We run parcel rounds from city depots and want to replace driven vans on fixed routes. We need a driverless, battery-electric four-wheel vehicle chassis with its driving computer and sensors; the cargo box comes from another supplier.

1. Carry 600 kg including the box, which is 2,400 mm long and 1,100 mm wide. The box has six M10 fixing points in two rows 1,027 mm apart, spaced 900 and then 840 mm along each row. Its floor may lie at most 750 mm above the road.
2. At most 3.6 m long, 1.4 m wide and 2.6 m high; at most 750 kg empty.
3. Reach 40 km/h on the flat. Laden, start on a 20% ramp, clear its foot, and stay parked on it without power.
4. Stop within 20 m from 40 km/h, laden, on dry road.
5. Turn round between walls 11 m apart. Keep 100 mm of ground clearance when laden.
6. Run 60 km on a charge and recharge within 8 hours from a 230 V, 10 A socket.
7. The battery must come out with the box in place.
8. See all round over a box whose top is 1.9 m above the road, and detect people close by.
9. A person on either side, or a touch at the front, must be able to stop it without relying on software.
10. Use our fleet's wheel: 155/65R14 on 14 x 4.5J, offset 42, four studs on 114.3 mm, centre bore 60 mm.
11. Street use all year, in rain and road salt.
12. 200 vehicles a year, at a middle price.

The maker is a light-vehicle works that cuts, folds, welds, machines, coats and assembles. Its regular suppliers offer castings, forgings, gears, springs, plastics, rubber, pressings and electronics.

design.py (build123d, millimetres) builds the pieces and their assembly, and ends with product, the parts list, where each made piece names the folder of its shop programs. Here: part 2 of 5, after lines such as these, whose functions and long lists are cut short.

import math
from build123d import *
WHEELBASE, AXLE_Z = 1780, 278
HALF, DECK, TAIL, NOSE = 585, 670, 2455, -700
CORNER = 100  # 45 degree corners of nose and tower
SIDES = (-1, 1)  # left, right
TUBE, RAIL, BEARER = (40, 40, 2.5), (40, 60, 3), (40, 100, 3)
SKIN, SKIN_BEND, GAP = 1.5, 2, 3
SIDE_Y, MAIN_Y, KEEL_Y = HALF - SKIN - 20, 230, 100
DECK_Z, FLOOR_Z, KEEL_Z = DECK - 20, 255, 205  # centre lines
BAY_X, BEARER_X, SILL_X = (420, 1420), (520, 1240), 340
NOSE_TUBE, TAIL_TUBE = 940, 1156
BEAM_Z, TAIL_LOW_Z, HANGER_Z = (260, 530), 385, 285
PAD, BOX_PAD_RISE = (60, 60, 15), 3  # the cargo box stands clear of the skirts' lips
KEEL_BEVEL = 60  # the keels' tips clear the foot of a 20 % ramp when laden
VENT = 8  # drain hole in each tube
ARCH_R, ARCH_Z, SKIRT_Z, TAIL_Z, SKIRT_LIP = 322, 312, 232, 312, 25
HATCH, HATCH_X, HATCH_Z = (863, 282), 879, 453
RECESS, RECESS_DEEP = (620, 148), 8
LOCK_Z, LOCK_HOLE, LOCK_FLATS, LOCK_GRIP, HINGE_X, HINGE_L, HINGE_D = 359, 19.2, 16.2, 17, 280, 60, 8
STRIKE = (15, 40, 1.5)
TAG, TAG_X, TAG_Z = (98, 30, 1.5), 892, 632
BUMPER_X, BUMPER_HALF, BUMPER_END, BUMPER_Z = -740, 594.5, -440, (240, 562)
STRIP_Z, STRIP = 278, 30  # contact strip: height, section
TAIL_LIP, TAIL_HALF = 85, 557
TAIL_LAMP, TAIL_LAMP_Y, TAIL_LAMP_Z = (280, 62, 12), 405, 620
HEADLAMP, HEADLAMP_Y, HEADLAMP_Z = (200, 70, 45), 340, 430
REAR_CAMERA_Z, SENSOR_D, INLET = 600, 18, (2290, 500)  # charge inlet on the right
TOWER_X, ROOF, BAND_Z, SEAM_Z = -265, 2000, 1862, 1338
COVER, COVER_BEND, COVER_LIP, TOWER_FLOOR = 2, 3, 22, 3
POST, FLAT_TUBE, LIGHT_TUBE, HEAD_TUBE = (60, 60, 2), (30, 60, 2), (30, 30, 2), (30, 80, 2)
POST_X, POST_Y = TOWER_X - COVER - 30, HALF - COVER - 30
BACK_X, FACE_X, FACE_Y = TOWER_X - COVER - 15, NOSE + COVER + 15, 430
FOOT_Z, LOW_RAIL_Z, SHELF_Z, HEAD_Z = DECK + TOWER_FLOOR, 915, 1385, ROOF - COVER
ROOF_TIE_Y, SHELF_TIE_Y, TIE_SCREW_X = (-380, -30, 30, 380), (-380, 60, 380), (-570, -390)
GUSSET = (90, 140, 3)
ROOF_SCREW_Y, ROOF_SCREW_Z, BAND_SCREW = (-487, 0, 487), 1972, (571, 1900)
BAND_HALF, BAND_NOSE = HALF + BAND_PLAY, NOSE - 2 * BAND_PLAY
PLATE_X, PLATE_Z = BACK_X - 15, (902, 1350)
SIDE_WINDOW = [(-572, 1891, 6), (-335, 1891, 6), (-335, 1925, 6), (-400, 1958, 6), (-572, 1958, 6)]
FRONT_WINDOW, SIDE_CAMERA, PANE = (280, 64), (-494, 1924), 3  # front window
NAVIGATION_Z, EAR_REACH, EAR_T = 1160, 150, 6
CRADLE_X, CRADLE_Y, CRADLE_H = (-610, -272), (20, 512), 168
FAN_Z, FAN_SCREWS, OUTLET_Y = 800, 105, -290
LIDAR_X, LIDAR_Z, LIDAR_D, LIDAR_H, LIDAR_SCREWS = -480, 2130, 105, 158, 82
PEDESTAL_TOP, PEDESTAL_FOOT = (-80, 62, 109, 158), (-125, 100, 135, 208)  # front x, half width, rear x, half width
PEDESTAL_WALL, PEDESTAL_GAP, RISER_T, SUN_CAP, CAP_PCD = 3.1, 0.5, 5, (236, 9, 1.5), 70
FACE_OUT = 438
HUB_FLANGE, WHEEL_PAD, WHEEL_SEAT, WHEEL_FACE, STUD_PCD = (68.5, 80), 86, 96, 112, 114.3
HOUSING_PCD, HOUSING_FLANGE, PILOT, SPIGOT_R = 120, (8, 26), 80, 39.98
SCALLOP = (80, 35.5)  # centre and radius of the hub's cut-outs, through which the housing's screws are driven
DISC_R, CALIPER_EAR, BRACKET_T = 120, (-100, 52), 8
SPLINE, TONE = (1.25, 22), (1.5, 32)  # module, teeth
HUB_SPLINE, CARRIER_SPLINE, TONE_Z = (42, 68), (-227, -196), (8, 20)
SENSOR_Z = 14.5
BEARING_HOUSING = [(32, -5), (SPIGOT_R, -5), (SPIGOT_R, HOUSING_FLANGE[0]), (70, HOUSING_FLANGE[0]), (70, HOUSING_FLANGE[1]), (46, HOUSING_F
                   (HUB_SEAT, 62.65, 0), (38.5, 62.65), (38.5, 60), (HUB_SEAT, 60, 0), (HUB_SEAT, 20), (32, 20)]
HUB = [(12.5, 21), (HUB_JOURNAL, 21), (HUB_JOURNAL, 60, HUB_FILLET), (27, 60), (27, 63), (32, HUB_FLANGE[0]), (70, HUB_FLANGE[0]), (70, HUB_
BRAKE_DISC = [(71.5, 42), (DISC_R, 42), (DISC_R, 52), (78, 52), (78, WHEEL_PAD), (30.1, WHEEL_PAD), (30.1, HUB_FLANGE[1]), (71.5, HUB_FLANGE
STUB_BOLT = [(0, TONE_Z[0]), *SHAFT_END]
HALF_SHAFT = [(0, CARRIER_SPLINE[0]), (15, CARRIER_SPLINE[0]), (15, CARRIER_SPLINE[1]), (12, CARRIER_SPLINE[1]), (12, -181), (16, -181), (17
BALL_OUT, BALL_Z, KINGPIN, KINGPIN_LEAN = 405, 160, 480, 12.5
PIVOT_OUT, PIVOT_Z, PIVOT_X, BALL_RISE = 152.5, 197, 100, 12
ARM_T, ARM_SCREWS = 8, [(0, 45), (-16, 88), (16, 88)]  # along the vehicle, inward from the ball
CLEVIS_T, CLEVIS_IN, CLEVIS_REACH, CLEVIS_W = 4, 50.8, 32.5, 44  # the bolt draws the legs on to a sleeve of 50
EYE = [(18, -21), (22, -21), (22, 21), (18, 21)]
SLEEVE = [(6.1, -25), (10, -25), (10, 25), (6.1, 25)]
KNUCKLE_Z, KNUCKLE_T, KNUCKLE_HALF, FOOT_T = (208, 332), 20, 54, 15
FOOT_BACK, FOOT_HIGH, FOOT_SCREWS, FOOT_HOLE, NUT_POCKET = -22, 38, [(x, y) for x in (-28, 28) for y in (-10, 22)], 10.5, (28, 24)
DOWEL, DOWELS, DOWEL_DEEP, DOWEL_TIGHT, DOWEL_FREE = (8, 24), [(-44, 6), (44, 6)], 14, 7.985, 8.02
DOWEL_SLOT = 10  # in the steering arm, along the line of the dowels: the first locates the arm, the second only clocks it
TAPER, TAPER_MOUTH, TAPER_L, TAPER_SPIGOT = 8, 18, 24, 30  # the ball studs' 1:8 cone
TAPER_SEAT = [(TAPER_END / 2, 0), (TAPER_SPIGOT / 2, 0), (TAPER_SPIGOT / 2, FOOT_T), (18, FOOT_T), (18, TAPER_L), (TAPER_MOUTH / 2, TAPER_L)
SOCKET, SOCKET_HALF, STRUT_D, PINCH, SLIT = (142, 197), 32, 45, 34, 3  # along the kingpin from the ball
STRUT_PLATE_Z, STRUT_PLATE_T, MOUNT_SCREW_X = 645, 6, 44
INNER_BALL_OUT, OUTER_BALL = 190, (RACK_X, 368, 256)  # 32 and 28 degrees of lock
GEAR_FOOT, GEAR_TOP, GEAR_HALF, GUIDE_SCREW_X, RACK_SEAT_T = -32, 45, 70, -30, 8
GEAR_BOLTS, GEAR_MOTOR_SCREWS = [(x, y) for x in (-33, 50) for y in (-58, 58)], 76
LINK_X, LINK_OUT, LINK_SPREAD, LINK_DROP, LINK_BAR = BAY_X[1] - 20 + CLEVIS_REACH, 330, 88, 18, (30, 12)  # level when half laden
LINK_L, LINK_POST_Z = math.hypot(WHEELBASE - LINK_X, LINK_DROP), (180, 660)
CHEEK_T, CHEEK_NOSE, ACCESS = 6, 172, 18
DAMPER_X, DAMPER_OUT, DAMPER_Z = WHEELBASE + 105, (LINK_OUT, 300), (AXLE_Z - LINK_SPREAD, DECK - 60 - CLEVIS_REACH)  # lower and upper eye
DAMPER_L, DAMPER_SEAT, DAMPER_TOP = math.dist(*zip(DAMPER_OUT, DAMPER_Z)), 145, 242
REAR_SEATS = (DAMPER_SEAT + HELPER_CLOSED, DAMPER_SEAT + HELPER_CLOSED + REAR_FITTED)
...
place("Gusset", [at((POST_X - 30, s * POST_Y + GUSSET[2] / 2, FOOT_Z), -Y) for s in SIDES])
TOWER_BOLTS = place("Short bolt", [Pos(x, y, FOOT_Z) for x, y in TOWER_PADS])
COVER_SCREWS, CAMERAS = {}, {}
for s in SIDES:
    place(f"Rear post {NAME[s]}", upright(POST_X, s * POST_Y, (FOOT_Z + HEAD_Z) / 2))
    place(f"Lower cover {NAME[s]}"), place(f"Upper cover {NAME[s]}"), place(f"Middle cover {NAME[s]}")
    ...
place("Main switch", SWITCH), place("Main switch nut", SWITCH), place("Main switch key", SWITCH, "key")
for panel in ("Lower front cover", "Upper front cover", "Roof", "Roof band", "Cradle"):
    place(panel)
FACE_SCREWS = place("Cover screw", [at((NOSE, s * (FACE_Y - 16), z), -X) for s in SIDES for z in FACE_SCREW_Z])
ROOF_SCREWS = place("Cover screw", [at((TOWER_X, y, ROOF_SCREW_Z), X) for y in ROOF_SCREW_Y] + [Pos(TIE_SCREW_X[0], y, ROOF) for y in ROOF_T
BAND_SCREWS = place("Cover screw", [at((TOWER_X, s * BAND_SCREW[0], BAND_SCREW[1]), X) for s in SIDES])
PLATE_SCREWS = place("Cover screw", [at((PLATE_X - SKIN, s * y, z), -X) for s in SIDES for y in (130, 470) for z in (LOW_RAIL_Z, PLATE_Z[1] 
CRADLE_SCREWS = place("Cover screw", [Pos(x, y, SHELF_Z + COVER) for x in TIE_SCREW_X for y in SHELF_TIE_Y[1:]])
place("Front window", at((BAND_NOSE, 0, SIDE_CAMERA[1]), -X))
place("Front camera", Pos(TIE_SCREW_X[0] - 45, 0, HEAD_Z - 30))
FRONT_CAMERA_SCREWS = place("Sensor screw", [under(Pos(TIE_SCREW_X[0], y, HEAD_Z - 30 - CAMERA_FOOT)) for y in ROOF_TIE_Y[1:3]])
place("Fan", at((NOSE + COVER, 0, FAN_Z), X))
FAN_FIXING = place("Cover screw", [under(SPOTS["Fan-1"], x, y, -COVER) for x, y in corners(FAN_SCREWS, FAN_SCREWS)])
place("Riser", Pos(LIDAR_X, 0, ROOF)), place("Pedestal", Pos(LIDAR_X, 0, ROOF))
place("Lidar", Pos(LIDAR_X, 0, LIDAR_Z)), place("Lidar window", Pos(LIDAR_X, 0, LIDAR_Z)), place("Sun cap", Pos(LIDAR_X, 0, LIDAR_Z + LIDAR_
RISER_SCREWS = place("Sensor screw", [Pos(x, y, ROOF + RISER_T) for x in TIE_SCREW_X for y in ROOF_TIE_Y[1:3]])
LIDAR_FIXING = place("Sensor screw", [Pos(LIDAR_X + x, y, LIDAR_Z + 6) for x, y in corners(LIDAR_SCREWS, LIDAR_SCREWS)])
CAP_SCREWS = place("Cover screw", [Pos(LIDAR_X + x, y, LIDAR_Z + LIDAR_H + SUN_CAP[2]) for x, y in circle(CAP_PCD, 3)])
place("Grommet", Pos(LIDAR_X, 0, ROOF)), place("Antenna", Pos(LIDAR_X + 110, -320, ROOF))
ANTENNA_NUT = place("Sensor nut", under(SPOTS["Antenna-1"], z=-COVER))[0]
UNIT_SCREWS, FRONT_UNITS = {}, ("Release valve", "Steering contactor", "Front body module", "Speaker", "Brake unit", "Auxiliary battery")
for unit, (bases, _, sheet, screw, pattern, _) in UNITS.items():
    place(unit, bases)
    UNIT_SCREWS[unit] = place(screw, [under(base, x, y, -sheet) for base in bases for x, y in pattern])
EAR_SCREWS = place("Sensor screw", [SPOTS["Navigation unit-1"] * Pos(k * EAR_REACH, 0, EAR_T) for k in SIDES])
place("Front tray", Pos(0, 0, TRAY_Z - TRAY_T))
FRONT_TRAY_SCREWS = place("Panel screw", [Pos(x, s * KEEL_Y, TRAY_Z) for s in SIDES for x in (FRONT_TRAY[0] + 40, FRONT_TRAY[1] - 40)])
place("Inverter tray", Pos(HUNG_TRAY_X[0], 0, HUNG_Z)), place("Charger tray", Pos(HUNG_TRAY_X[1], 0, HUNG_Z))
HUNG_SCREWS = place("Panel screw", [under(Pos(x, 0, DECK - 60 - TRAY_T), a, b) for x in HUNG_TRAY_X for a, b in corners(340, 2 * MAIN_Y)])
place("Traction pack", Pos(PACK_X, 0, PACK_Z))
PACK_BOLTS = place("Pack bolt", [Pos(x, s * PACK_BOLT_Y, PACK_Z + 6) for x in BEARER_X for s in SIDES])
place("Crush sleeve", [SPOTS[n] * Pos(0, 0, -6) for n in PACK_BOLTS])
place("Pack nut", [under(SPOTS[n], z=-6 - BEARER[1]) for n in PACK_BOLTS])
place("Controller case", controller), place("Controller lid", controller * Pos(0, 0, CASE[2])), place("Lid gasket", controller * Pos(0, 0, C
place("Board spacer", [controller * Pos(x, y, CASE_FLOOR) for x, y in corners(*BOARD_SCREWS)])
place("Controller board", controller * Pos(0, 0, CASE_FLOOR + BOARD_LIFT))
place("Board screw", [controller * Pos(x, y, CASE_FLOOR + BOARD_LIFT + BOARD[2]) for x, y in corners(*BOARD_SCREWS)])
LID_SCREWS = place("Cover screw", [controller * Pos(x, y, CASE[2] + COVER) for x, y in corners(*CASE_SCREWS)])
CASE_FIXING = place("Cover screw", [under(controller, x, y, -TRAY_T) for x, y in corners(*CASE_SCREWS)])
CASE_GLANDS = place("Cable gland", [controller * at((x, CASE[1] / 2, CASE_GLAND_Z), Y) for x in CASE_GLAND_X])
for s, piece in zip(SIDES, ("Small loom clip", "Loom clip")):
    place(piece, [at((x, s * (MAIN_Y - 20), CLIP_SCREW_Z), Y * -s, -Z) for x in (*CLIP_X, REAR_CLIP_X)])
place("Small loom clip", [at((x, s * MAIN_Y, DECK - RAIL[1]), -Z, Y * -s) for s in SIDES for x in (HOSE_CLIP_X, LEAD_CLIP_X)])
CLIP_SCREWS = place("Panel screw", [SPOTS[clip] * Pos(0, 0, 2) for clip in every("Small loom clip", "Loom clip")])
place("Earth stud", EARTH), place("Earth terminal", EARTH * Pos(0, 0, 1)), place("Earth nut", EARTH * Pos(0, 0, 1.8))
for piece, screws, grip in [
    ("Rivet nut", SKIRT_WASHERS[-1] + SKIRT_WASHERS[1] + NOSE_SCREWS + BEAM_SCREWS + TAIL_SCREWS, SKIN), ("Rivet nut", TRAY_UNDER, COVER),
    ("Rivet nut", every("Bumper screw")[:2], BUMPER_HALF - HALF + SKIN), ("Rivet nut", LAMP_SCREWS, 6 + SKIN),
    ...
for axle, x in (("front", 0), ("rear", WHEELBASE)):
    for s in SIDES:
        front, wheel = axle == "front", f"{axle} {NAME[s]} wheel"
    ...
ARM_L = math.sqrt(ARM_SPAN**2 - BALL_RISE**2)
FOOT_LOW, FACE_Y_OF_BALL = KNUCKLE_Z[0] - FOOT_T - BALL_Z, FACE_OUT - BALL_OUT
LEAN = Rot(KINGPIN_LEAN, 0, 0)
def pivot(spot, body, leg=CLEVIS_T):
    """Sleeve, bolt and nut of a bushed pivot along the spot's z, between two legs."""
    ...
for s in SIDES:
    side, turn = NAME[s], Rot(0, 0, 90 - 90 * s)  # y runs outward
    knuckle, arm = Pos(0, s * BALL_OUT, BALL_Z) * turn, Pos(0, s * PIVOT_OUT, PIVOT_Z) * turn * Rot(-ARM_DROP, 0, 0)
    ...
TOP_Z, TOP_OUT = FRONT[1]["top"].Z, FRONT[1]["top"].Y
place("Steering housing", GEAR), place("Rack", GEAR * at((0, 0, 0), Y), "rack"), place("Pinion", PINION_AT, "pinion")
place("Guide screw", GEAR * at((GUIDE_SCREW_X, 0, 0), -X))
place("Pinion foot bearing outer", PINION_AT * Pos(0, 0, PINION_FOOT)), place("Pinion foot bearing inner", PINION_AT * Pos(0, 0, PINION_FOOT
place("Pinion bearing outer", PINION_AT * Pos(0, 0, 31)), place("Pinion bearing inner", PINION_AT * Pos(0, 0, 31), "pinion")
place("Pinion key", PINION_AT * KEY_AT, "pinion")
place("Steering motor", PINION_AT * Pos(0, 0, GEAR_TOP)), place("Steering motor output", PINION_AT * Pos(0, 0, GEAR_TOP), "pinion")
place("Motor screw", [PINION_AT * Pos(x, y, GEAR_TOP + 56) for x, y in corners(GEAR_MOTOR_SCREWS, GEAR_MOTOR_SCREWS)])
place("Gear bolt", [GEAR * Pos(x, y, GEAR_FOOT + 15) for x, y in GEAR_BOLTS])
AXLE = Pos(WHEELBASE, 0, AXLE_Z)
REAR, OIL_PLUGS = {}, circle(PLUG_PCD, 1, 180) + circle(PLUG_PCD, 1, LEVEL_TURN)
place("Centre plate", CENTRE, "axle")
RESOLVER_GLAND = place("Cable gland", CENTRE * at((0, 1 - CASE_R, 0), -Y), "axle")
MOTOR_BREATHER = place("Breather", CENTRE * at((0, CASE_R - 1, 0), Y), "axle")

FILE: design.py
for s in SIDES:
    side, wheel = NAME[s], f"rear {NAME[s]} wheel"
    fixed = AXLE * at((0, 0, 0), Y * s, Z)  # x runs up
    motor = fixed * Rot(0, 0, s * GLAND_TURN)
    r = REAR[s] = {"motor": motor}
    place("Barrel", motor, "axle"), place("Stator", motor, "axle")
    for piece in ("Resolver stator", "End shield", "Ring gear", "Gear cover", "Cover circlip", "Rotor seal", "Shaft seal", "Wave spring"):
        place(piece, fixed, "axle")
    for piece in ("Rotor shaft", "Rotor", "Resolver rotor"):
        place(piece, fixed, f"{side} rotor")
    for piece, z, body in (("Tail bearing", 17, f"{side} rotor"), ("Drive bearing", 138, f"{side} rotor"), ("Carrier bearing", CARRIER_BEARING[0], wheel)):
        place(f"{piece} outer", fixed * Pos(0, 0, z), "axle"), place(f"{piece} inner", fixed * Pos(0, 0, z), body)
    r["Gland"] = place("Motor gland", [motor * at((GLAND_R, s * y, GLAND_Z), X) for y in PHASES], "axle")
    r["Stator screw"] = place("Stator screw", motor * at((STATOR_SCREW[0], 0, STATOR_SCREW[1]), X), "axle")
    r["Tie screw"] = place("Tie screw", [fixed * Pos(x, y, 162) for x, y in circle(CASE_PCD, 6, 30)], "axle")
    r["Ring screw"] = place("Ring screw", [fixed * Pos(x, y, RING_SCREW_SEAT) for x, y in circle(CASE_PCD, 6)], "axle")
    r["plugs"] = place("Oil plug", [fixed * Pos(x, y, 246) for x, y in OIL_PLUGS], "axle") + place("Breather", fixed * Pos(PLUG_PCD / 2, 0, 246), "axle")
    r["Cover bolt"] = place("Axle bolt", [fixed * Pos(x, y, COVER_OUT + AXLE_FLANGE_T) for x, y in circle(HOUSING_PCD, 4)], "axle")
    place("Cover flange", under(fixed, z=COVER_OUT + AXLE_FLANGE_T) * Rot(0, 0, 45), "axle"), place("Axle flange", fixed * Pos(0, 0, FACE_OUT - AXLE_FLANGE_T), "axle")
    place("Axle tube", fixed * Pos(0, 0, (COVER_OUT + FACE_OUT) / 2), "axle")
    place("Carrier", fixed, wheel), place("Carrier circlip", fixed, wheel)
    r["orbits"] = [fixed * Pos(x, y, 0) for x, y in circle(2 * ORBIT, 3)]
    r["Planet pin"] = place("Planet pin", r["orbits"], wheel)
    r["Thrust washer"] = [place("Thrust washer", [spot * Pos(0, 0, z) for z in THRUST_Z], wheel) for spot in r["orbits"]]
    r["Planet"] = [place("Planet", spot * Rot(0, 0, 180 / PLANET), f"{side} planet {k + 1}")[0] for k, spot in enumerate(r["orbits"])]
    r["Needle bearing"] = [place("Needle bearing", spot, f"{side} planet {k + 1}")[0] for k, spot in enumerate(r["orbits"])]
    r["cheeks"] = place("Lug cheek" if s < 0 else "Axle cheek", [at((WHEELBASE, s * (LINK_OUT + k * (CLEVIS_IN + CHEEK_T) / 2), AXLE_Z), -Y) for k in SIDES], "axle")
    r["links"] = {}
    for k, level in zip(SIDES, ("lower", "upper")):
        body, back = f"{side} {level} link", Vector(WHEELBASE, s * LINK_OUT, AXLE_Z + k * LINK_SPREAD)
        ahead = Vector(LINK_X, back.Y, back.Z + LINK_DROP)
        eyes = [at(ahead, Y * -s * k), at(back, Y * s)]  # each bolt's head lies where a driver reaches it
        r["links"][body] = {"ends": (ahead, back), "bar": place("Trailing arm", at(ahead, Y, back - ahead), body), "Eye": place("Eye", eyes, body), "Bush": place("Bush", eyes, body),
                            "Clevis": place("Clevis", eyes[0]), "pivots": [pivot(eyes[0], "frame"), pivot(eyes[1], "axle", CHEEK_T)]}
    low, high = r["damper ends"] = [Vector(DAMPER_X, s * out, z) for out, z in zip(DAMPER_OUT, DAMPER_Z)]
    damper, lower, upper = at(low, high - low), at(low, X, Z), at(high, X, -Z)
    place("Damper fork", lower, "axle")
    r["Top clevis"], r["low pivot"], r["top pivot"] = place("Clevis", upper), pivot(lower, "axle"), pivot(upper, "frame")
    r["Bush"] = place("Bush", lower, f"{side} damper") + place("Bush", upper, f"{side} damper rod")
    place("Damper", damper, f"{side} damper"), place("Helper spring", damper * Pos(0, 0, DAMPER_SEAT), f"{side} damper")
    place("Damper rod", damper, f"{side} damper rod"), place("Damper eye", damper, f"{side} damper rod")
    for piece in ("Spring seat", "Spring aid"):
        r[piece] = place(piece, damper * Pos(0, 0, REAR_SEATS[1]), f"{side} damper rod")
    place("Rear spring", damper * Pos(0, 0, REAR_SEATS[0]))
ROD_ENDS = [Vector(x, y, FLOOR_Z) for x, y in zip(ROD_X, ROD_Y)]
ROD_L = (ROD_ENDS[1] - ROD_ENDS[0]).length - 2 * ROD_END
for end, other, lug, body in zip(ROD_ENDS, ROD_ENDS[::-1], ("Rod lug", "Axle lug"), ("frame", "axle")):
    head = Plane(end, x_dir=Z.cross(end - other), z_dir=end - other).location
    place(lug, Pos(end + Z * 20), body), place("Rod end", head, "lateral rod"), place("Rod end ball", head, body)
    place("Rod lock nut", head * Pos(0, 0, -ROD_END), "lateral rod")
    place("Rod spacer", [Pos(end + Z * z) for z in (10.5, -20)], body)
    place("Rod bolt", Pos(end + Z * (20 + LUG[2])), body), place("Rod nut", under(Pos(end - Z * 20)), body)
place("Lateral rod", under(SPOTS["Rod end-1"], z=-ROD_END), "lateral rod")


# ======== Shapes that many pieces share
def outline(points):
    """A face through corners (x, y) or (x, y, radius)."""
    edges, runs = [], []
    for before, corner, after in zip(points[-1:] + points[:-1], points, points[1:] + points[:1]):
        p = Vector(*corner[:2])
        a, b = (Vector(*before[:2]) - p).normalized(), (Vector(*after[:2]) - p).normalized()
        radius, half = corner[2] if len(corner) > 2 else 0, math.acos(max(-1, min(1, a.dot(b)))) / 2
        reach = radius / math.tan(half)
        runs.append((p + a * reach, p + (a + b).normalized() * (radius / math.sin(half) - radius) if radius else None, p + b * reach))
    for (start, middle, end), following in zip(runs, runs[1:] + runs[:1]):
        edges += [Edge.make_three_point_arc(start, middle, end)] if middle is not None else []
        edges += [Edge.make_line(end, following[0])] if (following[0] - end).length > 1e-6 else []
    face = Face(Wire(edges))
    return face if face.normal_at().Z > 0 else -face


def bent(path, thick, radius):
    """The section of a folded sheet: path is one skin, and the metal lies to its left."""
    points = [Vector(*p) for p in path]
    ways = [(b - a).normalized() for a, b in zip(points, points[1:])]
    skin, other = [], []
    for p, a, b in zip(points, ways[:1] + ways, ways + ways[-1:]):
        turn, q = a.cross(b).Z, p + Z.cross(a + b) * (thick / (1 + a.dot(b)))
        radii = (0, 0) if abs(turn) < 1e-9 else (radius + thick, radius) if turn > 0 else (radius, radius + thick)
        skin.append((p.X, p.Y, radii[0])), other.append((q.X, q.Y, radii[1]))
    return outline(skin + other[::-1])


def prism(face, plane, start, end, mode=Mode.ADD):
    """Extrudes a face that is drawn on a plane, from start to end along the plane's normal."""
    extrude(plane.offset(start) * face, amount=end - start, dir=plane.z_dir, mode=mode)


def rounded(w, h, r, x=0, y=0):
    return outline([(x - w / 2, y - h / 2, r), (x + w / 2, y - h / 2, r), (x + w / 2, y + h / 2, r), (x - w / 2, y + h / 2, r)])


def rod(d, start, end, spots=((0, 0),), plane=Plane.XY, mode=Mode.ADD):
    with Locations(*[plane.location * Pos(x, y, start) for x, y in spots]):
        Cylinder(d / 2, end - start, align=UP, mode=mode)


def bore(d, start, end, spots=((0, 0),), plane=Plane.XY):
    rod(d, start, end, spots, plane, Mode.SUBTRACT)


def hexagon(flats, start, end, mode=Mode.ADD):
    prism(outline(circle(flats / math.cos(math.pi / 6), 6)), Plane.XY, start, end, mode)


def broken(profile, size=0.5):
    """A turned profile (radius, z) with a lead-in chamfer on each outside corner."""
    points = []
    for a, p, b in zip(profile[-1:] + profile[:-1], profile, profile[1:] + profile[:1]):
        u, v = Vector(*a[:2]) - Vector(*p[:2]), Vector(*b[:2]) - Vector(*p[:2])
        if len(p) == 2 and p[0] > 0 and v.cross(u).Z > 0 and abs(u.dot(v)) < 1e-9 and min(u.length, v.length) > 2.2 * size:
            points += [(p[0] + w.X * size, p[1] + w.Y * size) for w in (u.normalized(), v.normalized())]
        else:
            points.append(p)
    return points


def turn_about_z(profile, mode=Mode.ADD):
    revolve(Plane.XZ * outline(profile), Axis.Z, mode=mode)


def turned(profile):
    with BuildPart() as part:
        turn_about_z(broken(profile))
    return part.part


def ring(inside, outside, start, end):
    return turned([(inside / 2, start), (outside / 2, start), (outside / 2, end), (inside / 2, end)])


def seen_from(piece, copies):
    """Where these copies stand, seen from each copy of the piece."""
    found = {}
    for own in every(piece):
        for spot in (SPOTS[own].inverse() * SPOTS[name] for name in copies):
            found[tuple(round(v, 2) + 0 for v in (*spot.position, *axis_of(spot)))] = spot
    return list(found.values())


def holes(part, piece, copies, d, depth=12, start=0.0):
    """Holes under those of the copies (screws, sensors) that pass through the part."""
    spots = [spot for spot in seen_from(piece, copies) if any(part.part.is_inside((spot * Pos(0, 0, -k - 0.7)).position) for k in range(int(start), int(depth)))]
    if spots:
        with Locations(*[spot * Pos(0, 0, -start) for spot in spots]):
            Cylinder(d / 2, depth - start, align=DOWN, mode=Mode.SUBTRACT)


def box_tube(piece, section, length, vent=Plane.XY):
    """Box tube along x, with a drain hole and the countersunk holes of its rivet nuts."""
    w, h, wall = section
    with BuildPart() as tube:
        prism(rounded(w, h, 2 * wall), Plane.YZ, -length / 2, length / 2)
        prism(rounded(w - 2 * wall, h - 2 * wall, wall), Plane.YZ, -length / 2, length / 2, Mode.SUBTRACT)
        for name, (grip, _, d, *_) in RIVET_NUTS.items():
            for spot in seen_from(piece, every(name)) if grip == wall else []:
                if all(abs(v) < size / 2 + 0.01 for v, size in zip(spot.position, (length, w, h))):
                    with Locations(spot):
                        CounterSinkHole(d / 2, d / 2 + 1, wall + 1, 90)
        bore(VENT, -max(w, h), 0, [(15 - length / 2, 0)], vent)
    return tube.part


def gear_face(module, teeth, shift=0.0, play=0.08, tip=1.0, root=1.25, phase=0.0):
    """Involute teeth of 20 degrees; one tooth lies on +x."""
    pitch, pressure = module * teeth / 2, math.radians(20)
    base, outer, inner = pitch * math.cos(pressure), pitch + module * (tip + shift), pitch - module * (root - shift)
    low = max(base, inner)

    def point(r, k, side):
        slant = math.acos(min(1, base / r))
        half = (math.pi / 2 + 2 * shift * math.tan(pressure) - play / module) / teeth + math.tan(pressure) - pressure - math.tan(slant) + slant
        angle = 2 * math.pi * (k + phase) / teeth + side * half
        return Vector(r * math.cos(angle), r * math.sin(angle))

    edges = []
    for k in range(teeth):
        flank = (low, 0.6 * low + 0.4 * outer, outer)
        edges += [Edge.make_line(point(inner, k, -1), point(low, k, -1))] if low > inner else []
        edges += [Edge.make_three_point_arc(*[point(r, k, -1) for r in flank]), Edge.make_three_point_arc(point(outer, k, -1), point(outer, k, 0), point(outer, k, 1))]
        edges += [Edge.make_three_point_arc(*[point(r, k, 1) for r in flank[::-1]])]
        edges += [Edge.make_line(point(low, k, 1), point(inner, k, 1))] if low > inner else []
        edges += [Edge.make_line(point(inner, k, 1), point(inner, k + 1, -1))]
    return Face(Wire(edges))


def hobbed(module, teeth, start, end, shift=0.0):
    """Cuts the gaps between the teeth."""
    blank = Wire.make_circle(module * (teeth / 2 + shift + 2))
    prism(Face(blank, [gear_face(module, teeth, shift, tip=1.05).outer_wire()]), Plane.XY, start, end, Mode.SUBTRACT)


def spline_bore(phase=0.0):
    """Inner involute spline for the half shaft's ends."""
    return gear_face(*SPLINE, play=-0.02, tip=1.15, root=0.9, phase=phase)


# ======== Frame: sawn box tube and laser-cut plate, MIG welded and coated; the rivet nuts are set afterwards
M5, M6 = 5, 6
DRAIN_INWARD = {-1: Plane.XZ, 1: Plane.XZ.rotated((0, 0, 180))}


def main_rail(s):
    return box_tube(f"Main rail {NAME[s]}", RAIL, MAIN_RAIL_X[1] - MAIN_RAIL_X[0])


def make_main_rail_left():
    return main_rail(-1)


def make_main_rail_right():
    return main_rail(1)


def make_cross_member():
    return box_tube("Cross member", TUBE, 2 * MAIN_Y - 40, vent=Plane.XZ)


def make_outrigger():
    return box_tube("Outrigger", TUBE, SIDE_Y - MAIN_Y - 40)


def make_damper_hanger():
    return box_tube("Damper hanger", RAIL, 2 * (HANGER_Y - MAIN_Y - 20), vent=Plane.XZ)


def side_rail(s):
    return box_tube(f"Side rail {NAME[s]}", TUBE, SIDE_RAIL_X[1] - SIDE_RAIL_X[0])


def make_side_rail_left():
    return side_rail(-1)


def make_side_rail_right():
    return side_rail(1)


def sill(s):
    return box_tube(f"Sill {NAME[s]}", TUBE, KEEL_X[1] - SILL_X)


def make_sill_left():
    return sill(-1)


def make_sill_right():
    return sill(1)


def make_nose_tube():
    return box_tube("Nose tube", TUBE, NOSE_TUBE)


def make_tail_tube():
    return box_tube("Tail tube", TUBE, TAIL_TUBE, vent=DRAIN_INWARD[1])


def make_lower_tail_tube():
    return box_tube("Lower tail tube", TUBE, TAIL_TUBE)


def make_tail_post():
    return box_tube("Tail post", TUBE, DECK_Z - TAIL_LOW_Z - 40)


def make_bay_post():
    return box_tube("Bay post", TUBE, DECK_Z - FLOOR_Z - 40)


def make_skirt_hanger():
    return box_tube("Skirt hanger", TUBE, DECK - 40 - HANGER_Z, vent=Plane.XZ)


def make_floor_member():
    return box_tube("Floor member", TUBE, 2 * SIDE_Y - 40)


def make_pack_bearer():
    tube = box_tube("Pack bearer", BEARER, 2 * SIDE_Y - 40)
    with BuildPart() as bearer:
        add(tube)
        holes(bearer, "Pack bearer", PACK_BOLTS, CRUSH_TUBE[0] + 0.2, BEARER[1] + 10)
    return bearer.part


def make_link_post():  # ties the floor member to the deck and carries the rear links' clevises
    return box_tube("Link post", TUBE, LINK_POST_Z[1] - LINK_POST_Z[0])


def make_crush_sleeve():
    d, wall = CRUSH_TUBE
    with BuildPart() as sleeve:
        rod(d, -BEARER[1], 0)
        bore(d - 2 * wall, -BEARER[1], 0)
    return sleeve.part


def make_keel():
    half, high = (KEEL_X[1] - KEEL_X[0]) / 2, RAIL[1]
    tube = box_tube("Keel", RAIL, 2 * half)
    with BuildPart() as keel:
        add(tube)
        prism(outline([(-half, high / 2), (-half, -high / 2), (high * math.tan(math.radians(KEEL_BEVEL)) - half, -high / 2)]), Plane.XZ, -RAIL[0], RAIL[0], Mode.SUBTRACT)
    return keel.part


def make_keel_post():
    return box_tube("Keel post", TUBE, DECK - 40 - KEEL_Z - 30)


def make_bumper_beam():
    return box_tube("Bumper beam", TUBE, NOSE_TUBE)


def make_hatch_strike():  # stiffens the opening, stops the hatch and takes the lock's cam
    return box_tube("Hatch strike", STRIKE, HATCH[0] - 60, vent=Plane.XZ)


def make_mount_pad():  # M10 seat for the cargo box or the tower
    with BuildPart() as pad:
        prism(outline([(x, y, 8) for x, y in circle(PAD[0] * math.sqrt(2), 4, 45)]), Plane.XY, 0, PAD[2])
        bore(10, 0, PAD[2])
    return pad.part


def make_rack_seat():  # shuts the anvil's way in the steering housing, which is bedded on it in sealant
    with BuildPart() as seat:
        prism(rounded(130, 2 * KEEL_Y, 8, 12), Plane.XY, 0, RACK_SEAT_T)
        bore(8, 0, RACK_SEAT_T, GEAR_BOLTS)
    return seat.part


def make_strut_plate():
    inner = MAIN_Y + 20 - TOP_OUT
    with BuildPart() as plate:
        prism(outline([(-60, inner, 6), (60, inner, 6), (60, 70), (-60, 70)]), Plane.XY, 0, STRUT_PLATE_T)
        bore(52, 0, STRUT_PLATE_T)
        bore(9, 0, STRUT_PLATE_T, [(k * MOUNT_SCREW_X, 0) for k in SIDES])
    return plate.part


def clevis(width):  # the pivot is the z axis, the base lies toward -x
    out = CLEVIS_IN / 2 + CLEVIS_T
    with BuildPart() as fork:
        prism(bent([(20, out), (-CLEVIS_REACH, out), (-CLEVIS_REACH, -out), (20, -out)], CLEVIS_T, CLEVIS_T), Plane.XZ, -width / 2, width / 2)
        prism(outline([(-40, -width / 2), (20, -width / 2, 16), (20, width / 2, 16), (-40, width / 2)]), Plane.XY, -out, out, Mode.INTERSECT)
        bore(12.3, -out, out)
    return fork.part


def make_clevis():
    return clevis(CLEVIS_W)


def make_damper_fork():  # welded between the axle's cheeks
    return clevis(CLEVIS_IN)


def make_rod_lug():
    with BuildPart() as lug:
        prism(outline([(LUG_HOLE - LUG[0], -LUG[1] / 2), (LUG_HOLE, -LUG[1] / 2, 20), (LUG_HOLE, LUG[1] / 2, 20), (LUG_HOLE - LUG[0], LUG[1] / 2)]), Plane.XY, 0, LUG[2])
        bore(16.3, 0, LUG[2])
    return lug.part


# ======== Skirts, hatches, bumper and tail
SIDE_VIEW = Plane.XZ  # x along the vehicle, y up; its normal points left


def skirt(s, name, corners_seen, lip):
    """A side panel with its wheel arches and a lip that lies on the side rail."""
    with BuildPart() as panel:
        prism(outline(corners_seen), SIDE_VIEW, HALF - SKIN, HALF)
        prism(bent([(SKIRT_LIP - HALF, DECK + SKIN), (-HALF, DECK + SKIN), (-HALF, DECK - 6)], SKIN, SKIN_BEND), Plane.YZ, *lip)
        bore(2 * ARCH_R, HALF - 2, HALF + 1, [(0, ARCH_Z), (WHEELBASE, ARCH_Z)], SIDE_VIEW)
        for x in (0, WHEELBASE):
            prism(rounded(2 * ARCH_R, ARCH_Z, 0, x, ARCH_Z / 2), SIDE_VIEW, HALF - 2, HALF + 1, Mode.SUBTRACT)
        if name == "Side skirt":
            prism(rounded(HATCH[0] + 2 * GAP, HATCH[1] + 2 * GAP, 12, HATCH_X, HATCH_Z), SIDE_VIEW, HALF - 2, HALF + 1, Mode.SUBTRACT)
            for k in SIDES:  # room for the hinges' knuckles
                prism(rounded(HINGE_L + 2, HINGE_D + 2, 1, HATCH_X + k * HINGE_X, HATCH_TOP + GAP / 2), SIDE_VIEW, HALF - 2, HALF + 1, Mode.SUBTRACT)
        if name == "Rear wing":
            prism(bent([(TAIL - 12, -HALF), (TAIL, -HALF), (TAIL, -TAIL_HALF - GAP)], SKIN, SKIN_BEND), Plane.XY, TAIL_Z, DECK - 6)
        if s > 0:
            mirror(about=Plane.XZ, mode=Mode.REPLACE)
        holes(panel, f"{name} {NAME[s]}", SKIRT_WASHERS[s], 6.6, 3)
        holes(panel, f"{name} {NAME[s]}", every("Bumper spacer"), 6.6, 3)
        holes(panel, f"{name} {NAME[s]}", INLET_SCREWS, 5.5, 3)
        if name == "Rear wing" and s > 0:
            bore(58, -HALF - 1, -HALF + 2, [INLET], SIDE_VIEW)
    return panel.part


def front_wing(s):
    start, back, low, top = NOSE + CORNER + GAP, BUMPER_END - 38, BUMPER_Z[1] + GAP, DECK - 6
    return skirt(s, "Front wing", [(start, low), (back, low, 5), (back, BUMPER_Z[0], 5), (-GAP / 2, BUMPER_Z[0]), (-GAP / 2, top), (TOWER_X, top), (TOWER_X, DECK), (start, DECK)], (TOWER_X + GAP, -GAP / 2))


def side_skirt(s):
    start, end = GAP / 2, WHEELBASE - GAP / 2
    return skirt(s, "Side skirt", [(start, SKIRT_Z), (end, SKIRT_Z), (end, DECK - 6), (start, DECK - 6)], (start, end))


def rear_wing(s):
    start, end = WHEELBASE + GAP / 2, TAIL - 12
    return skirt(s, "Rear wing", [(start, SKIRT_Z), (WHEELBASE + ARCH_R - 60, SKIRT_Z), (end, TAIL_Z), (end, DECK - 6), (start, DECK - 6)], (start, end))


def make_front_wing_left():
    return front_wing(-1)


def make_front_wing_right():
    return front_wing(1)


def make_side_skirt_left():
    return side_skirt(-1)


def make_side_skirt_right():
    return side_skirt(1)


def make_rear_wing_left():
    return rear_wing(-1)


def make_rear_wing_right():
    return rear_wing(1)


def hatch_recess(below):
    """The pressed recess, as the room above a skin that lies so far below the hatch's face."""
    grow = below * math.tan(math.pi / 8)
    with BuildPart() as room:
        for z, inset in ((-below, 0), (-below - RECESS_DEEP, RECESS_DEEP)):
            with BuildSketch(Plane.XY.offset(z)):
                RectangleRounded(RECESS[0] + 2 * (grow - inset), RECESS[1] + 2 * (grow - inset), 20 + grow - inset)
        loft(ruled=True)
    return room.part


def hatch_blank():
    notches = [rounded(HINGE_L + 2, HINGE_D + 2, 1, k * HINGE_X, HATCH[1] / 2 + GAP / 2) for k in SIDES]
    return (rounded(*HATCH, 9) - notches).faces()[0]


def lock_hole(y=0, play=0):
    """Round with two flats, which keep the lock from turning."""
    return (Pos(0, y) * Face(Wire.make_circle((LOCK_HOLE - play) / 2)) & rounded(LOCK_FLATS - play, 2 * LOCK_HOLE, 0, 0, y)).faces()[0]


def make_hatch():
    outer, inner = hatch_recess(SKIN), hatch_recess(0)
    with BuildPart() as hatch:
        prism(hatch_blank(), Plane.XY, -SKIN, 0)
        add(outer)
        add(inner, mode=Mode.SUBTRACT)
        prism(lock_hole(LOCK_Z - HATCH_Z), Plane.XY, -SKIN, 0, Mode.SUBTRACT)
    return hatch.part


def nose_path(start, half, front, corner):
    return [(start, half), (front + corner, half), (front, half - corner), (front, corner - half), (front + corner, -half), (start, -half)]


def make_nose_band():
    with BuildPart() as band:
        prism(bent(nose_path(0, HALF, NOSE, CORNER)[1:-1], SKIN, SKIN_BEND), Plane.XY, BUMPER_Z[1] + GAP, DECK)
        holes(band, "Nose band", NOSE_SCREWS, 6.6, 3)
    return band.part


BUMPER_PATH = nose_path(BUMPER_END, BUMPER_HALF, BUMPER_X, CORNER + 5)


def make_bumper():
    with BuildPart() as bumper:
        prism(bent(BUMPER_PATH, SKIN, SKIN_BEND), Plane.XY, BUMPER_Z[0], BUMPER_Z[1] - SKIN)
        holes(bumper, "Bumper", BEAM_SCREWS + every("Bumper screw"), 6.6, 3)
        holes(bumper, "Bumper", HEADLAMP_SCREWS, 5.5, 3)
        holes(bumper, "Bumper", every("Sonar"), SENSOR_D + 0.4, 3)
        for s in SIDES:
            prism(rounded(HEADLAMP[0] + 2, HEADLAMP[1] + 2, 13, s * HEADLAMP_Y, HEADLAMP_Z), Plane.YZ, BUMPER_X, BUMPER_X + SKIN, Mode.SUBTRACT)
        bore(10, BUMPER_X, BUMPER_X + SKIN, [(0, STRIP_Z + 8)], Plane.YZ)
    return bumper.part

def make_bumper_ledge():
    inner = nose_path(BUMPER_END, HALF + 1, NOSE - 1, CORNER)
    with BuildPart() as ledge:
        prism(outline([BUMPER_PATH[0], *[(*p, SKIN_BEND + SKIN) for p in BUMPER_PATH[1:-1]], BUMPER_PATH[-1], *inner[::-1]]), Plane.XY, BUMPER_Z[1] - SKIN, BUMPER_Z[1])
    return ledge.part


def make_rear_panel():
    with BuildPart() as panel:
        prism(bent([(TAIL, TAIL_Z), (TAIL, DECK + SKIN), (TAIL - TAIL_LIP, DECK + SKIN)], SKIN, SKIN_BEND), SIDE_VIEW, -TAIL_HALF, TAIL_HALF)
        holes(panel, "Rear panel", TAIL_SCREWS + LAMP_SCREWS, 6.6, 10)
        holes(panel, "Rear panel", every("Sonar") + REAR_CAMERA[1:], SENSOR_D + 0.4, 3)
        bore(PORT[0] + 4, TAIL - SKIN, TAIL, [(s * TAIL_LAMP_Y, TAIL_LAMP_Z) for s in SIDES], Plane.YZ)
    return panel.part


def make_tag():
    with BuildPart() as tag:
        prism(rounded(*TAG[:2], 3), Plane.XY, 0, TAG[2])
    return tag.part


def make_undertray():
    with BuildPart() as tray:
        prism(rounded(BAY_X[1] - BAY_X[0] + 36, 410, 10), Plane.XY, 0, COVER)
        prism(rounded(170, 120, 8, (BAY_X[1] - BAY_X[0]) / 2 + 20), Plane.XY, 0, COVER, Mode.SUBTRACT)  # round the link's post and clevis
        holes(tray, "Undertray", TRAY_UNDER, 6.6, 3)
        bore(30, 0, COVER, [(x, y) for x in (BEARER_X[0] - sum(BAY_X) / 2, BEARER_X[1] - sum(BAY_X) / 2) for y in (-65, 65)])
    return tray.part


# ======== Tower
BACK_RAIL_L = 2 * POST_Y - POST[0]


def rear_post(s):
    return box_tube(f"Rear post {NAME[s]}", POST, HEAD_Z - FOOT_Z, vent=Plane.XY if s > 0 else Plane.YX)


def make_rear_post_left():
    return rear_post(-1)


def make_rear_post_right():
    return rear_post(1)


def make_front_post():
    return box_tube("Front post", FLAT_TUBE, HEAD_Z - FOOT_Z)


def make_foot_rail():
    return box_tube("Foot rail", LIGHT_TUBE, BACK_RAIL_L, vent=DRAIN_INWARD[1])


def make_low_rail():
    return box_tube("Low rail", LIGHT_TUBE, BACK_RAIL_L / 2 - 15)


def make_shelf_rail():
    return box_tube("Shelf rail", FLAT_TUBE, BACK_RAIL_L)


def make_head_rail():
    return box_tube("Head rail", HEAD_TUBE, BACK_RAIL_L)


def make_lower_centre_post():
    return box_tube("Lower centre post", LIGHT_TUBE, SHELF_Z - 60 - FOOT_Z - 30)


def make_upper_centre_post():
    return box_tube("Upper centre post", LIGHT_TUBE, HEAD_Z - 80 - SHELF_Z)


def make_front_rail():
    return box_tube("Front rail", LIGHT_TUBE, 2 * FACE_Y - FLAT_TUBE[1])


def make_tie():
    return box_tube("Tie", LIGHT_TUBE, BACK_X - FACE_X - 30)


def make_gusset():
    with BuildPart() as gusset:
        prism(outline([(0, 10), (0, GUSSET[1]), (-8, GUSSET[1]), (-GUSSET[0], 8), (-GUSSET[0], 0), (-10, 0)]), Plane.XY, 0, GUSSET[2])
    return gusset.part


def make_tower_floor():
    with BuildPart() as floor:
        prism(outline(nose_path(TOWER_X - COVER, HALF - COVER, NOSE + COVER, CORNER + 1)), Plane.XY, 0, TOWER_FLOOR)
        for y in (-355, 0, 355):  # cable ways
            prism(rounded(70, 190, 20, -510, y), Plane.XY, 0, TOWER_FLOOR, Mode.SUBTRACT)
        holes(floor, "Tower floor", TOWER_BOLTS, 11, 4)
        holes(floor, "Tower floor", UNIT_SCREWS["Fuse box"] + UNIT_SCREWS["Terminal block"] + UNIT_SCREWS["Safety relay"] + UNIT_SCREWS["Backup battery"], 5.5, 4)
    return floor.part


def side_cover(s, name, low, high):
    path = [(NOSE, -FACE_Y - GAP / 2), (NOSE, CORNER - HALF), (NOSE + CORNER, -HALF), (TOWER_X, -HALF), (TOWER_X, COVER_LIP - HALF)]
    with BuildPart() as cover:
        prism(bent(path, COVER, COVER_BEND), Plane.XY, low, high)
        if s > 0:
            mirror(about=Plane.XZ, mode=Mode.REPLACE)
        holes(cover, f"{name} {NAME[s]}", COVER_SCREWS[s], 5.5, 3)
        holes(cover, f"{name} {NAME[s]}", every("Stop body"), 22.3, 3)
        holes(cover, f"{name} {NAME[s]}", every("Main switch"), LOCK_HOLE, 3)
    return cover.part


LOWER_Z, UPPER_Z = (FOOT_Z, SEAM_Z - GAP / 2), (SEAM_Z + GAP / 2, BAND_Z - GAP)


def make_lower_cover_left():
    return side_cover(-1, "Lower cover", *LOWER_Z)


def make_lower_cover_right():
    return side_cover(1, "Lower cover", *LOWER_Z)


def make_upper_cover_left():
    return side_cover(-1, "Upper cover", *UPPER_Z)


def make_upper_cover_right():
    return side_cover(1, "Upper cover", *UPPER_Z)


def make_lower_front_cover():
    with BuildPart() as cover:
        prism(rounded(2 * FACE_Y - GAP, LOWER_Z[1] - LOWER_Z[0], 3, 0, sum(LOWER_Z) / 2), Plane.YZ, NOSE, NOSE + COVER)
        with BuildSketch(Plane.YZ.offset(NOSE)):
            with Locations((0, FAN_Z)), GridLocations(0, 12, 1, 7):
                SlotOverall(88, 7)
        extrude(amount=COVER, mode=Mode.SUBTRACT)
        holes(cover, "Lower front cover", FACE_SCREWS + FAN_FIXING, 5.5, 3)
    return cover.part


def make_upper_front_cover():
    with BuildPart() as cover:
        prism(rounded(2 * FACE_Y - GAP, UPPER_Z[1] - UPPER_Z[0], 3, 0, sum(UPPER_Z) / 2), Plane.YZ, NOSE, NOSE + COVER)
        with BuildSketch(Plane.YZ.offset(NOSE)):
            with Locations((OUTLET_Y, UPPER_Z[1] - 60)), GridLocations(100, 14, 2, 4):
                SlotOverall(88, 7)
        extrude(amount=COVER, mode=Mode.SUBTRACT)
        holes(cover, "Upper front cover", FACE_SCREWS, 5.5, 3)
    return cover.part


def middle_cover(s):
    with BuildPart() as cover:
        prism(rounded(BACK_RAIL_L / 2 - GAP, PLATE_Z[1] - PLATE_Z[0], 3, s * BACK_RAIL_L / 4, sum(PLATE_Z) / 2), Plane.YZ, PLATE_X - SKIN, PLATE_X)
        holes(cover, f"Middle cover {NAME[s]}", PLATE_SCREWS + UNIT_SCREWS["Network switch"] + UNIT_SCREWS["Navigation unit"] + UNIT_SCREWS["Router"], 5.5, 3)
        bore(7, PLATE_X - SKIN, PLATE_X, [(0, NAVIGATION_Z + k * EAR_REACH) for k in SIDES], Plane.YZ)
    return cover.part


def make_middle_cover_left():
    return middle_cover(-1)


def make_middle_cover_right():
    return middle_cover(1)


ROOF_PATH = nose_path(TOWER_X, BAND_HALF, BAND_NOSE, CORNER)


def make_roof_band():
    with BuildPart() as band:
        prism(bent([(TOWER_X, HALF - COVER_LIP), *ROOF_PATH, (TOWER_X, COVER_LIP - HALF)], COVER, COVER_BEND), Plane.XY, BAND_Z, HEAD_Z)
        prism(outline(SIDE_WINDOW), SIDE_VIEW, -BAND_HALF, BAND_HALF, Mode.SUBTRACT)
        prism(rounded(*FRONT_WINDOW, 10, 0, SIDE_CAMERA[1]), Plane.YZ, BAND_NOSE, BAND_NOSE + COVER, Mode.SUBTRACT)
        holes(band, "Roof band", BAND_SCREWS, 5.5, 3)
    return band.part


def make_roof():
    lip, edge = BACK_RAIL_L / 2 - 1, TOWER_X - 10
    plan = [(edge, lip + GAP), (TOWER_X, lip + GAP), *[(*p, COVER_BEND + COVER) for p in ROOF_PATH], (TOWER_X, -lip - GAP), (edge, -lip - GAP)]
    with BuildPart() as roof:
        prism(outline(plan), Plane.XY, HEAD_Z, ROOF)
        prism(bent([(TOWER_X, ROOF_SCREW_Z - 14), (TOWER_X, ROOF), (edge, ROOF)], COVER, COVER_BEND), SIDE_VIEW, -lip, lip)
        holes(roof, "Roof", ROOF_SCREWS + RISER_SCREWS, 5.5, 8)
        holes(roof, "Roof", every("Antenna"), SENSOR_D + 0.4, 3)
        bore(GROMMET[1], HEAD_Z, ROOF, [(LIDAR_X, 0)])
    return roof.part


def make_side_window():
    (x0, z0, _), (x1, _, _), (_, z1, _) = SIDE_WINDOW[0], SIDE_WINDOW[1], SIDE_WINDOW[-1]
    with BuildPart() as window:
        prism(outline([(x0 - 12, z0 - 12, 5), (x1 + 6, z0 - 12, 5), (x1 + 6, z1 + 8, 5), (x0 - 12, z1 + 8, 5)]), Plane.XY, 0, PANE)
        bore(SENSOR_D + 0.4, 0, PANE, [SIDE_CAMERA])
    return window.part


def make_front_window():
    with BuildPart() as window:
        prism(rounded(FRONT_WINDOW[0] + 24, FRONT_WINDOW[1] + 20, 5), Plane.XY, 0, PANE)
    return window.part


def make_cradle():
    (x0, x1), (y0, y1), z = CRADLE_X, CRADLE_Y, SHELF_Z
    with BuildPart() as cradle:
        prism(bent([(x0, z), (x1, z), (x1, z + CRADLE_H)], COVER, COVER_BEND), SIDE_VIEW, 12 - y1, -y0)
        prism(bent([(y1 - 12, z), (y1, z), (y1, z + 20)], COVER, COVER_BEND), Plane.YZ, x0, x1 - 12)
        prism(outline([(x0, z + 20), (x1 - 12, z + 20), (x1 - 12, z + 330), (x1 - 24, z + 330), (x1 - 160, z + 130), (x0, z + 130)]), SIDE_VIEW, -y1, COVER - y1)
        holes(cradle, "Cradle", CRADLE_SCREWS + UNIT_SCREWS["Computer"], 5.5, 3)
    return cradle.part


def pedestal_body(inset=0, low=0):
    """The tapered pedestal, or the room that lies so far inside it, carried down to low."""
    high = LIDAR_Z - ROOF
    with BuildPart() as body:
        for z in (low, high - inset):
            x0, w0, x1, w1 = (foot + (top - foot) * z / high for foot, top in zip(PEDESTAL_FOOT, PEDESTAL_TOP))
            x0, w0, x1, w1 = x0 + 1.05 * inset, w0 - 0.8 * inset, x1 - 1.05 * inset, w1 - 1.65 * inset
            add(Plane.XY.offset(z) * outline([(x, y, 12 - inset) for x, y in ((x0, -w0), (x1, -w1), (x1, w1), (x0, w0))]))
        loft(ruled=True)
    return body.part


def make_pedestal():
    outer, inner = pedestal_body(0, PEDESTAL_GAP), pedestal_body(PEDESTAL_WALL, -1)
    with BuildPart() as pedestal:
        add(outer)
        add(inner, mode=Mode.SUBTRACT)
        holes(pedestal, "Pedestal", LIDAR_FIXING, 5.5, 11)
        holes(pedestal, "Pedestal", every("Lidar"), 24, 5)
    return pedestal.part


def make_riser():
    top, foot = LIDAR_Z - ROOF - PEDESTAL_WALL, TIE_SCREW_X[1] - LIDAR_X + 14
    with BuildPart() as riser:
        prism(bent([(-foot, 0), (-56, 0), (-56, top - RISER_T), (56, top - RISER_T), (56, 0), (foot, 0)], RISER_T, RISER_T), SIDE_VIEW, -52, 52)
        holes(riser, "Riser", RISER_SCREWS, 5.5, 6)
        holes(riser, "Riser", LIDAR_FIXING, M5, 16)
        bore(24, top - RISER_T, top)
    return riser.part


def make_sun_cap():
    d, drop, t = SUN_CAP
    with BuildPart() as cap:
        revolve(Plane.XZ * bent([(d / 2, t - drop), (d / 2, t), (4, t)], t, 4), Axis.Z)
        holes(cap, "Sun cap", CAP_SCREWS, 5.5, 3)
    return cap.part


# ======== Trays and controller
def make_front_tray():
    x0, x1, half = FRONT_TRAY
    with BuildPart() as tray:
        prism(bent([(x0, 22), (x0, 0), (x1, 0), (x1, 22)], TRAY_T, TRAY_T), SIDE_VIEW, -half, half)
        holes(tray, "Front tray", FRONT_TRAY_SCREWS + [name for unit in FRONT_UNITS for name in UNIT_SCREWS[unit]], 6.6, 3)
        holes(tray, "Front tray", CASE_FIXING, 5.5, 3)
    return tray.part


def hung_tray(piece, *units):
    (length, width), top = HUNG_TRAY, DECK - 60 - TRAY_T - HUNG_Z
    half = [(width / 2, 0), (width / 2, top), (MAIN_Y + 18, top)]
    with BuildPart() as tray:
        prism(bent([(-y, z) for y, z in half[::-1]] + half, TRAY_T, TRAY_T), Plane.YZ, -length / 2, length / 2)
        prism(rounded(length - 60, 44, 10, 0, 40), SIDE_VIEW, -width, width, Mode.SUBTRACT)  # cable ways
        holes(tray, piece, HUNG_SCREWS + [name for unit in units for name in UNIT_SCREWS[unit]], 6.6, 3)
    return tray.part


def make_inverter_tray():
    return hung_tray("Inverter tray", "Inverter", "Contactor box")


def make_charger_tray():
    return hung_tray("Charger tray", "Charger", "Converter", "Rear body module")


def case_pocket(grow=0):
    a, b, c, d = (size / 2 - wall + grow for wall in (6, 16) for size in CASE[:2])
    quarter = [(a, d, 5.5 + grow), (c, d, 3.5 - grow), (c, b, 5.5 + grow)]
    return outline([(i * x, j * y, r) for i, j in ((1, 1), (-1, 1), (-1, -1), (1, -1)) for x, y, r in quarter[:: i * j]])


def make_controller_case():
    length, width, high = CASE
    with BuildPart() as case:
        prism(rounded(length, width, 8), Plane.XY, 0, high)
        prism(case_pocket(), Plane.XY, CASE_FLOOR, high, Mode.SUBTRACT)
        prism(case_pocket(REBATE[0]), Plane.XY, high - REBATE[1], high, Mode.SUBTRACT)
        for start in (0, high - CASE_THREAD):
            bore(M5, start, start + CASE_THREAD, corners(*CASE_SCREWS))
        bore(3, CASE_FLOOR - BOARD_THREAD, CASE_FLOOR, corners(*BOARD_SCREWS))
        holes(case, "Controller case", CASE_GLANDS, 16, 8)
    return case.part


def make_controller_lid():
    with BuildPart() as lid:
        prism(rounded(*CASE[:2], 8), Plane.XY, 0, COVER)
        bore(5.5, 0, COVER, corners(*CASE_SCREWS))
    return lid.part


def make_lid_gasket():  # the lid's screws lie outside it
    with BuildPart() as gasket:
        prism(case_pocket(REBATE[0] - 0.3), Plane.XY, 0, GASKET_T)
        prism(case_pocket(-3), Plane.XY, 0, GASKET_T, Mode.SUBTRACT)
    return gasket.part


def make_controller_board():
    with BuildPart() as board:
        prism(rounded(*BOARD[:2], 0), Plane.XY, 0, BOARD[2])
        bore(3.2, 0, BOARD[2], corners(*BOARD_SCREWS))
    return board.part


# ======== Wheel ends
def make_bearing_housing():
    with BuildPart() as housing:
        turn_about_z(broken(BEARING_HOUSING))
        bore(11, *HOUSING_FLANGE, circle(HOUSING_PCD, 4, 45))
        bore(8, 30, 70, [(0, SENSOR_Z)], Plane.YZ)  # speed sensor
    return housing.part


def make_hub():
    with BuildPart() as hub:
        turn_about_z(broken(HUB))
        prism(spline_bore(), Plane.XY, 21, 70, Mode.SUBTRACT)
        bore(12.5, *HUB_FLANGE, circle(STUD_PCD, 4))
        bore(2 * SCALLOP[1], *HUB_FLANGE, circle(2 * SCALLOP[0], 4, 45))
    return hub.part


def make_brake_disc():
    with BuildPart() as disc:
        turn_about_z(broken(BRAKE_DISC))
        bore(13, HUB_FLANGE[1], WHEEL_PAD, circle(STUD_PCD, 4))
    return disc.part


def make_caliper_bracket():
    x, y = CALIPER_EAR
    half = [(70, 70, 60), (x - 16, 70, 16), (x - 16, 36, 6), (-78, 36, 14)]
    with BuildPart() as bracket:
        prism(outline(half + [(a, -b, r) for a, b, r in half[::-1]]), Plane.XY, 0, BRACKET_T)
        bore(PILOT + 0.3, 0, BRACKET_T)
        bore(11, 0, BRACKET_T, circle(HOUSING_PCD, 4, 45) + [(x, y), (x, -y)])
    return bracket.part


def wheel_shaft(profile, *splines):
    with BuildPart() as shaft:
        turn_about_z(broken(profile))
        hobbed(*TONE, *TONE_Z)  # read by the speed sensor
        for start, end in splines:
            hobbed(*SPLINE, start, end)
    return shaft.part


def make_stub_bolt():
    return wheel_shaft(STUB_BOLT, HUB_SPLINE)


def make_half_shaft():
    return wheel_shaft(HALF_SHAFT, HUB_SPLINE, CARRIER_SPLINE)


# ======== Front suspension and steering
def make_eye():
    return turned(EYE)


def make_pivot_sleeve():
    return turned(SLEEVE)


def make_lower_arm():
    start = EYE[1][0]
    half = [(PIVOT_X - 18, start), (PIVOT_X + 18, start), (PIVOT_X + 18, 50, 20), (34, 140, 60), (20, ARM_L - 26, 10)]
    left = [(-p[0], *p[1:]) for p in half[::-1]]
    with BuildPart() as arm:
        prism(outline([(0, 100, 40), (PIVOT_X - 18, 34, 8), *half, *left, (18 - PIVOT_X, 34, 8)]), Plane.XY, -ARM_T / 2, ARM_T / 2)
        bore(10.5, -ARM_T / 2, ARM_T / 2, [(x, ARM_L - d) for x, d in ARM_SCREWS])
    return arm.part


def steering_arm_blank():
    x, y, face = OUTER_BALL[0], OUTER_BALL[1] - BALL_OUT, FACE_Y_OF_BALL
    plan = [(-KNUCKLE_HALF, face, 8), (-KNUCKLE_HALF, -6, 10), (-36, -26, 14), (45, -26, 60), (x + 11, y - 32, 20), (x + 32, y + 11, 20), (KNUCKLE_HALF, face, 30)]
    with BuildPart() as blank:
        prism(outline(plan), Plane.XY, -FOOT_T / 2, FOOT_T / 2)
        bore(TAPER_SPIGOT + 0.2, -FOOT_T / 2, FOOT_T / 2, [(0, 0), (x, y)])
    return blank.part


def dowel_slot():
    return rounded(DOWEL_SLOT, DOWEL_FREE, DOWEL_FREE / 2, *DOWELS[1])


def make_steering_arm():
    blank = steering_arm_blank()
    with BuildPart() as arm:
        add(blank)
        bore(FOOT_HOLE, -FOOT_T / 2, FOOT_T / 2, FOOT_SCREWS)
        bore(DOWEL_FREE, -FOOT_T / 2, FOOT_T / 2, DOWELS[:1])
        prism(dowel_slot(), Plane.XY, -FOOT_T / 2, FOOT_T / 2, Mode.SUBTRACT)
    return arm.part


def make_taper_seat():  # welded into the steering arm: from below for the ball joint, from above for the tie rod
    return turned(TAPER_SEAT)


def leaning(across_strut, along_strut):
    point = (LEAN * Pos(0, across_strut, along_strut)).position
    return point.Y, point.Z


HUB_Z, PLATE_BACK, PLATE_LOW, PLATE_HIGH = AXLE_Z - BALL_Z, FACE_Y_OF_BALL - KNUCKLE_T, KNUCKLE_Z[0] - BALL_Z, KNUCKLE_Z[1] - BALL_Z
KNUCKLE_PLATE = [(FOOT_BACK, PLATE_LOW), (FACE_Y_OF_BALL, PLATE_LOW), (FACE_Y_OF_BALL, PLATE_HIGH), (PLATE_BACK, PLATE_HIGH), (PLATE_BACK, PLATE_LOW + FOOT_HIGH, 12), (FOOT_BACK, PLATE_LOW + FOOT_HIGH)]
SOCKET_FLOOR, SLIT_END, PLATE_CORNER, KNUCKLE_THREAD = SOCKET[0] - 8, -15, 12, 26
HOUSING_HOLES = [(x, HUB_Z + z) for x, z in circle(HOUSING_PCD, 4, 45)]


def knuckle_side():
    socket = [(SOCKET_HALF, SOCKET[1], 8), (-PINCH - 12, SOCKET[1], 8), (-PINCH - 12, SOCKET_FLOOR, 8)]
    web = (SOCKET_FLOOR + FOOT_BACK * math.sin(math.radians(KINGPIN_LEAN))) / math.cos(math.radians(KINGPIN_LEAN))
    return outline(KNUCKLE_PLATE[:3] + [(*leaning(a, b), r) for a, b, r in socket] + [(FOOT_BACK, web, 14)])
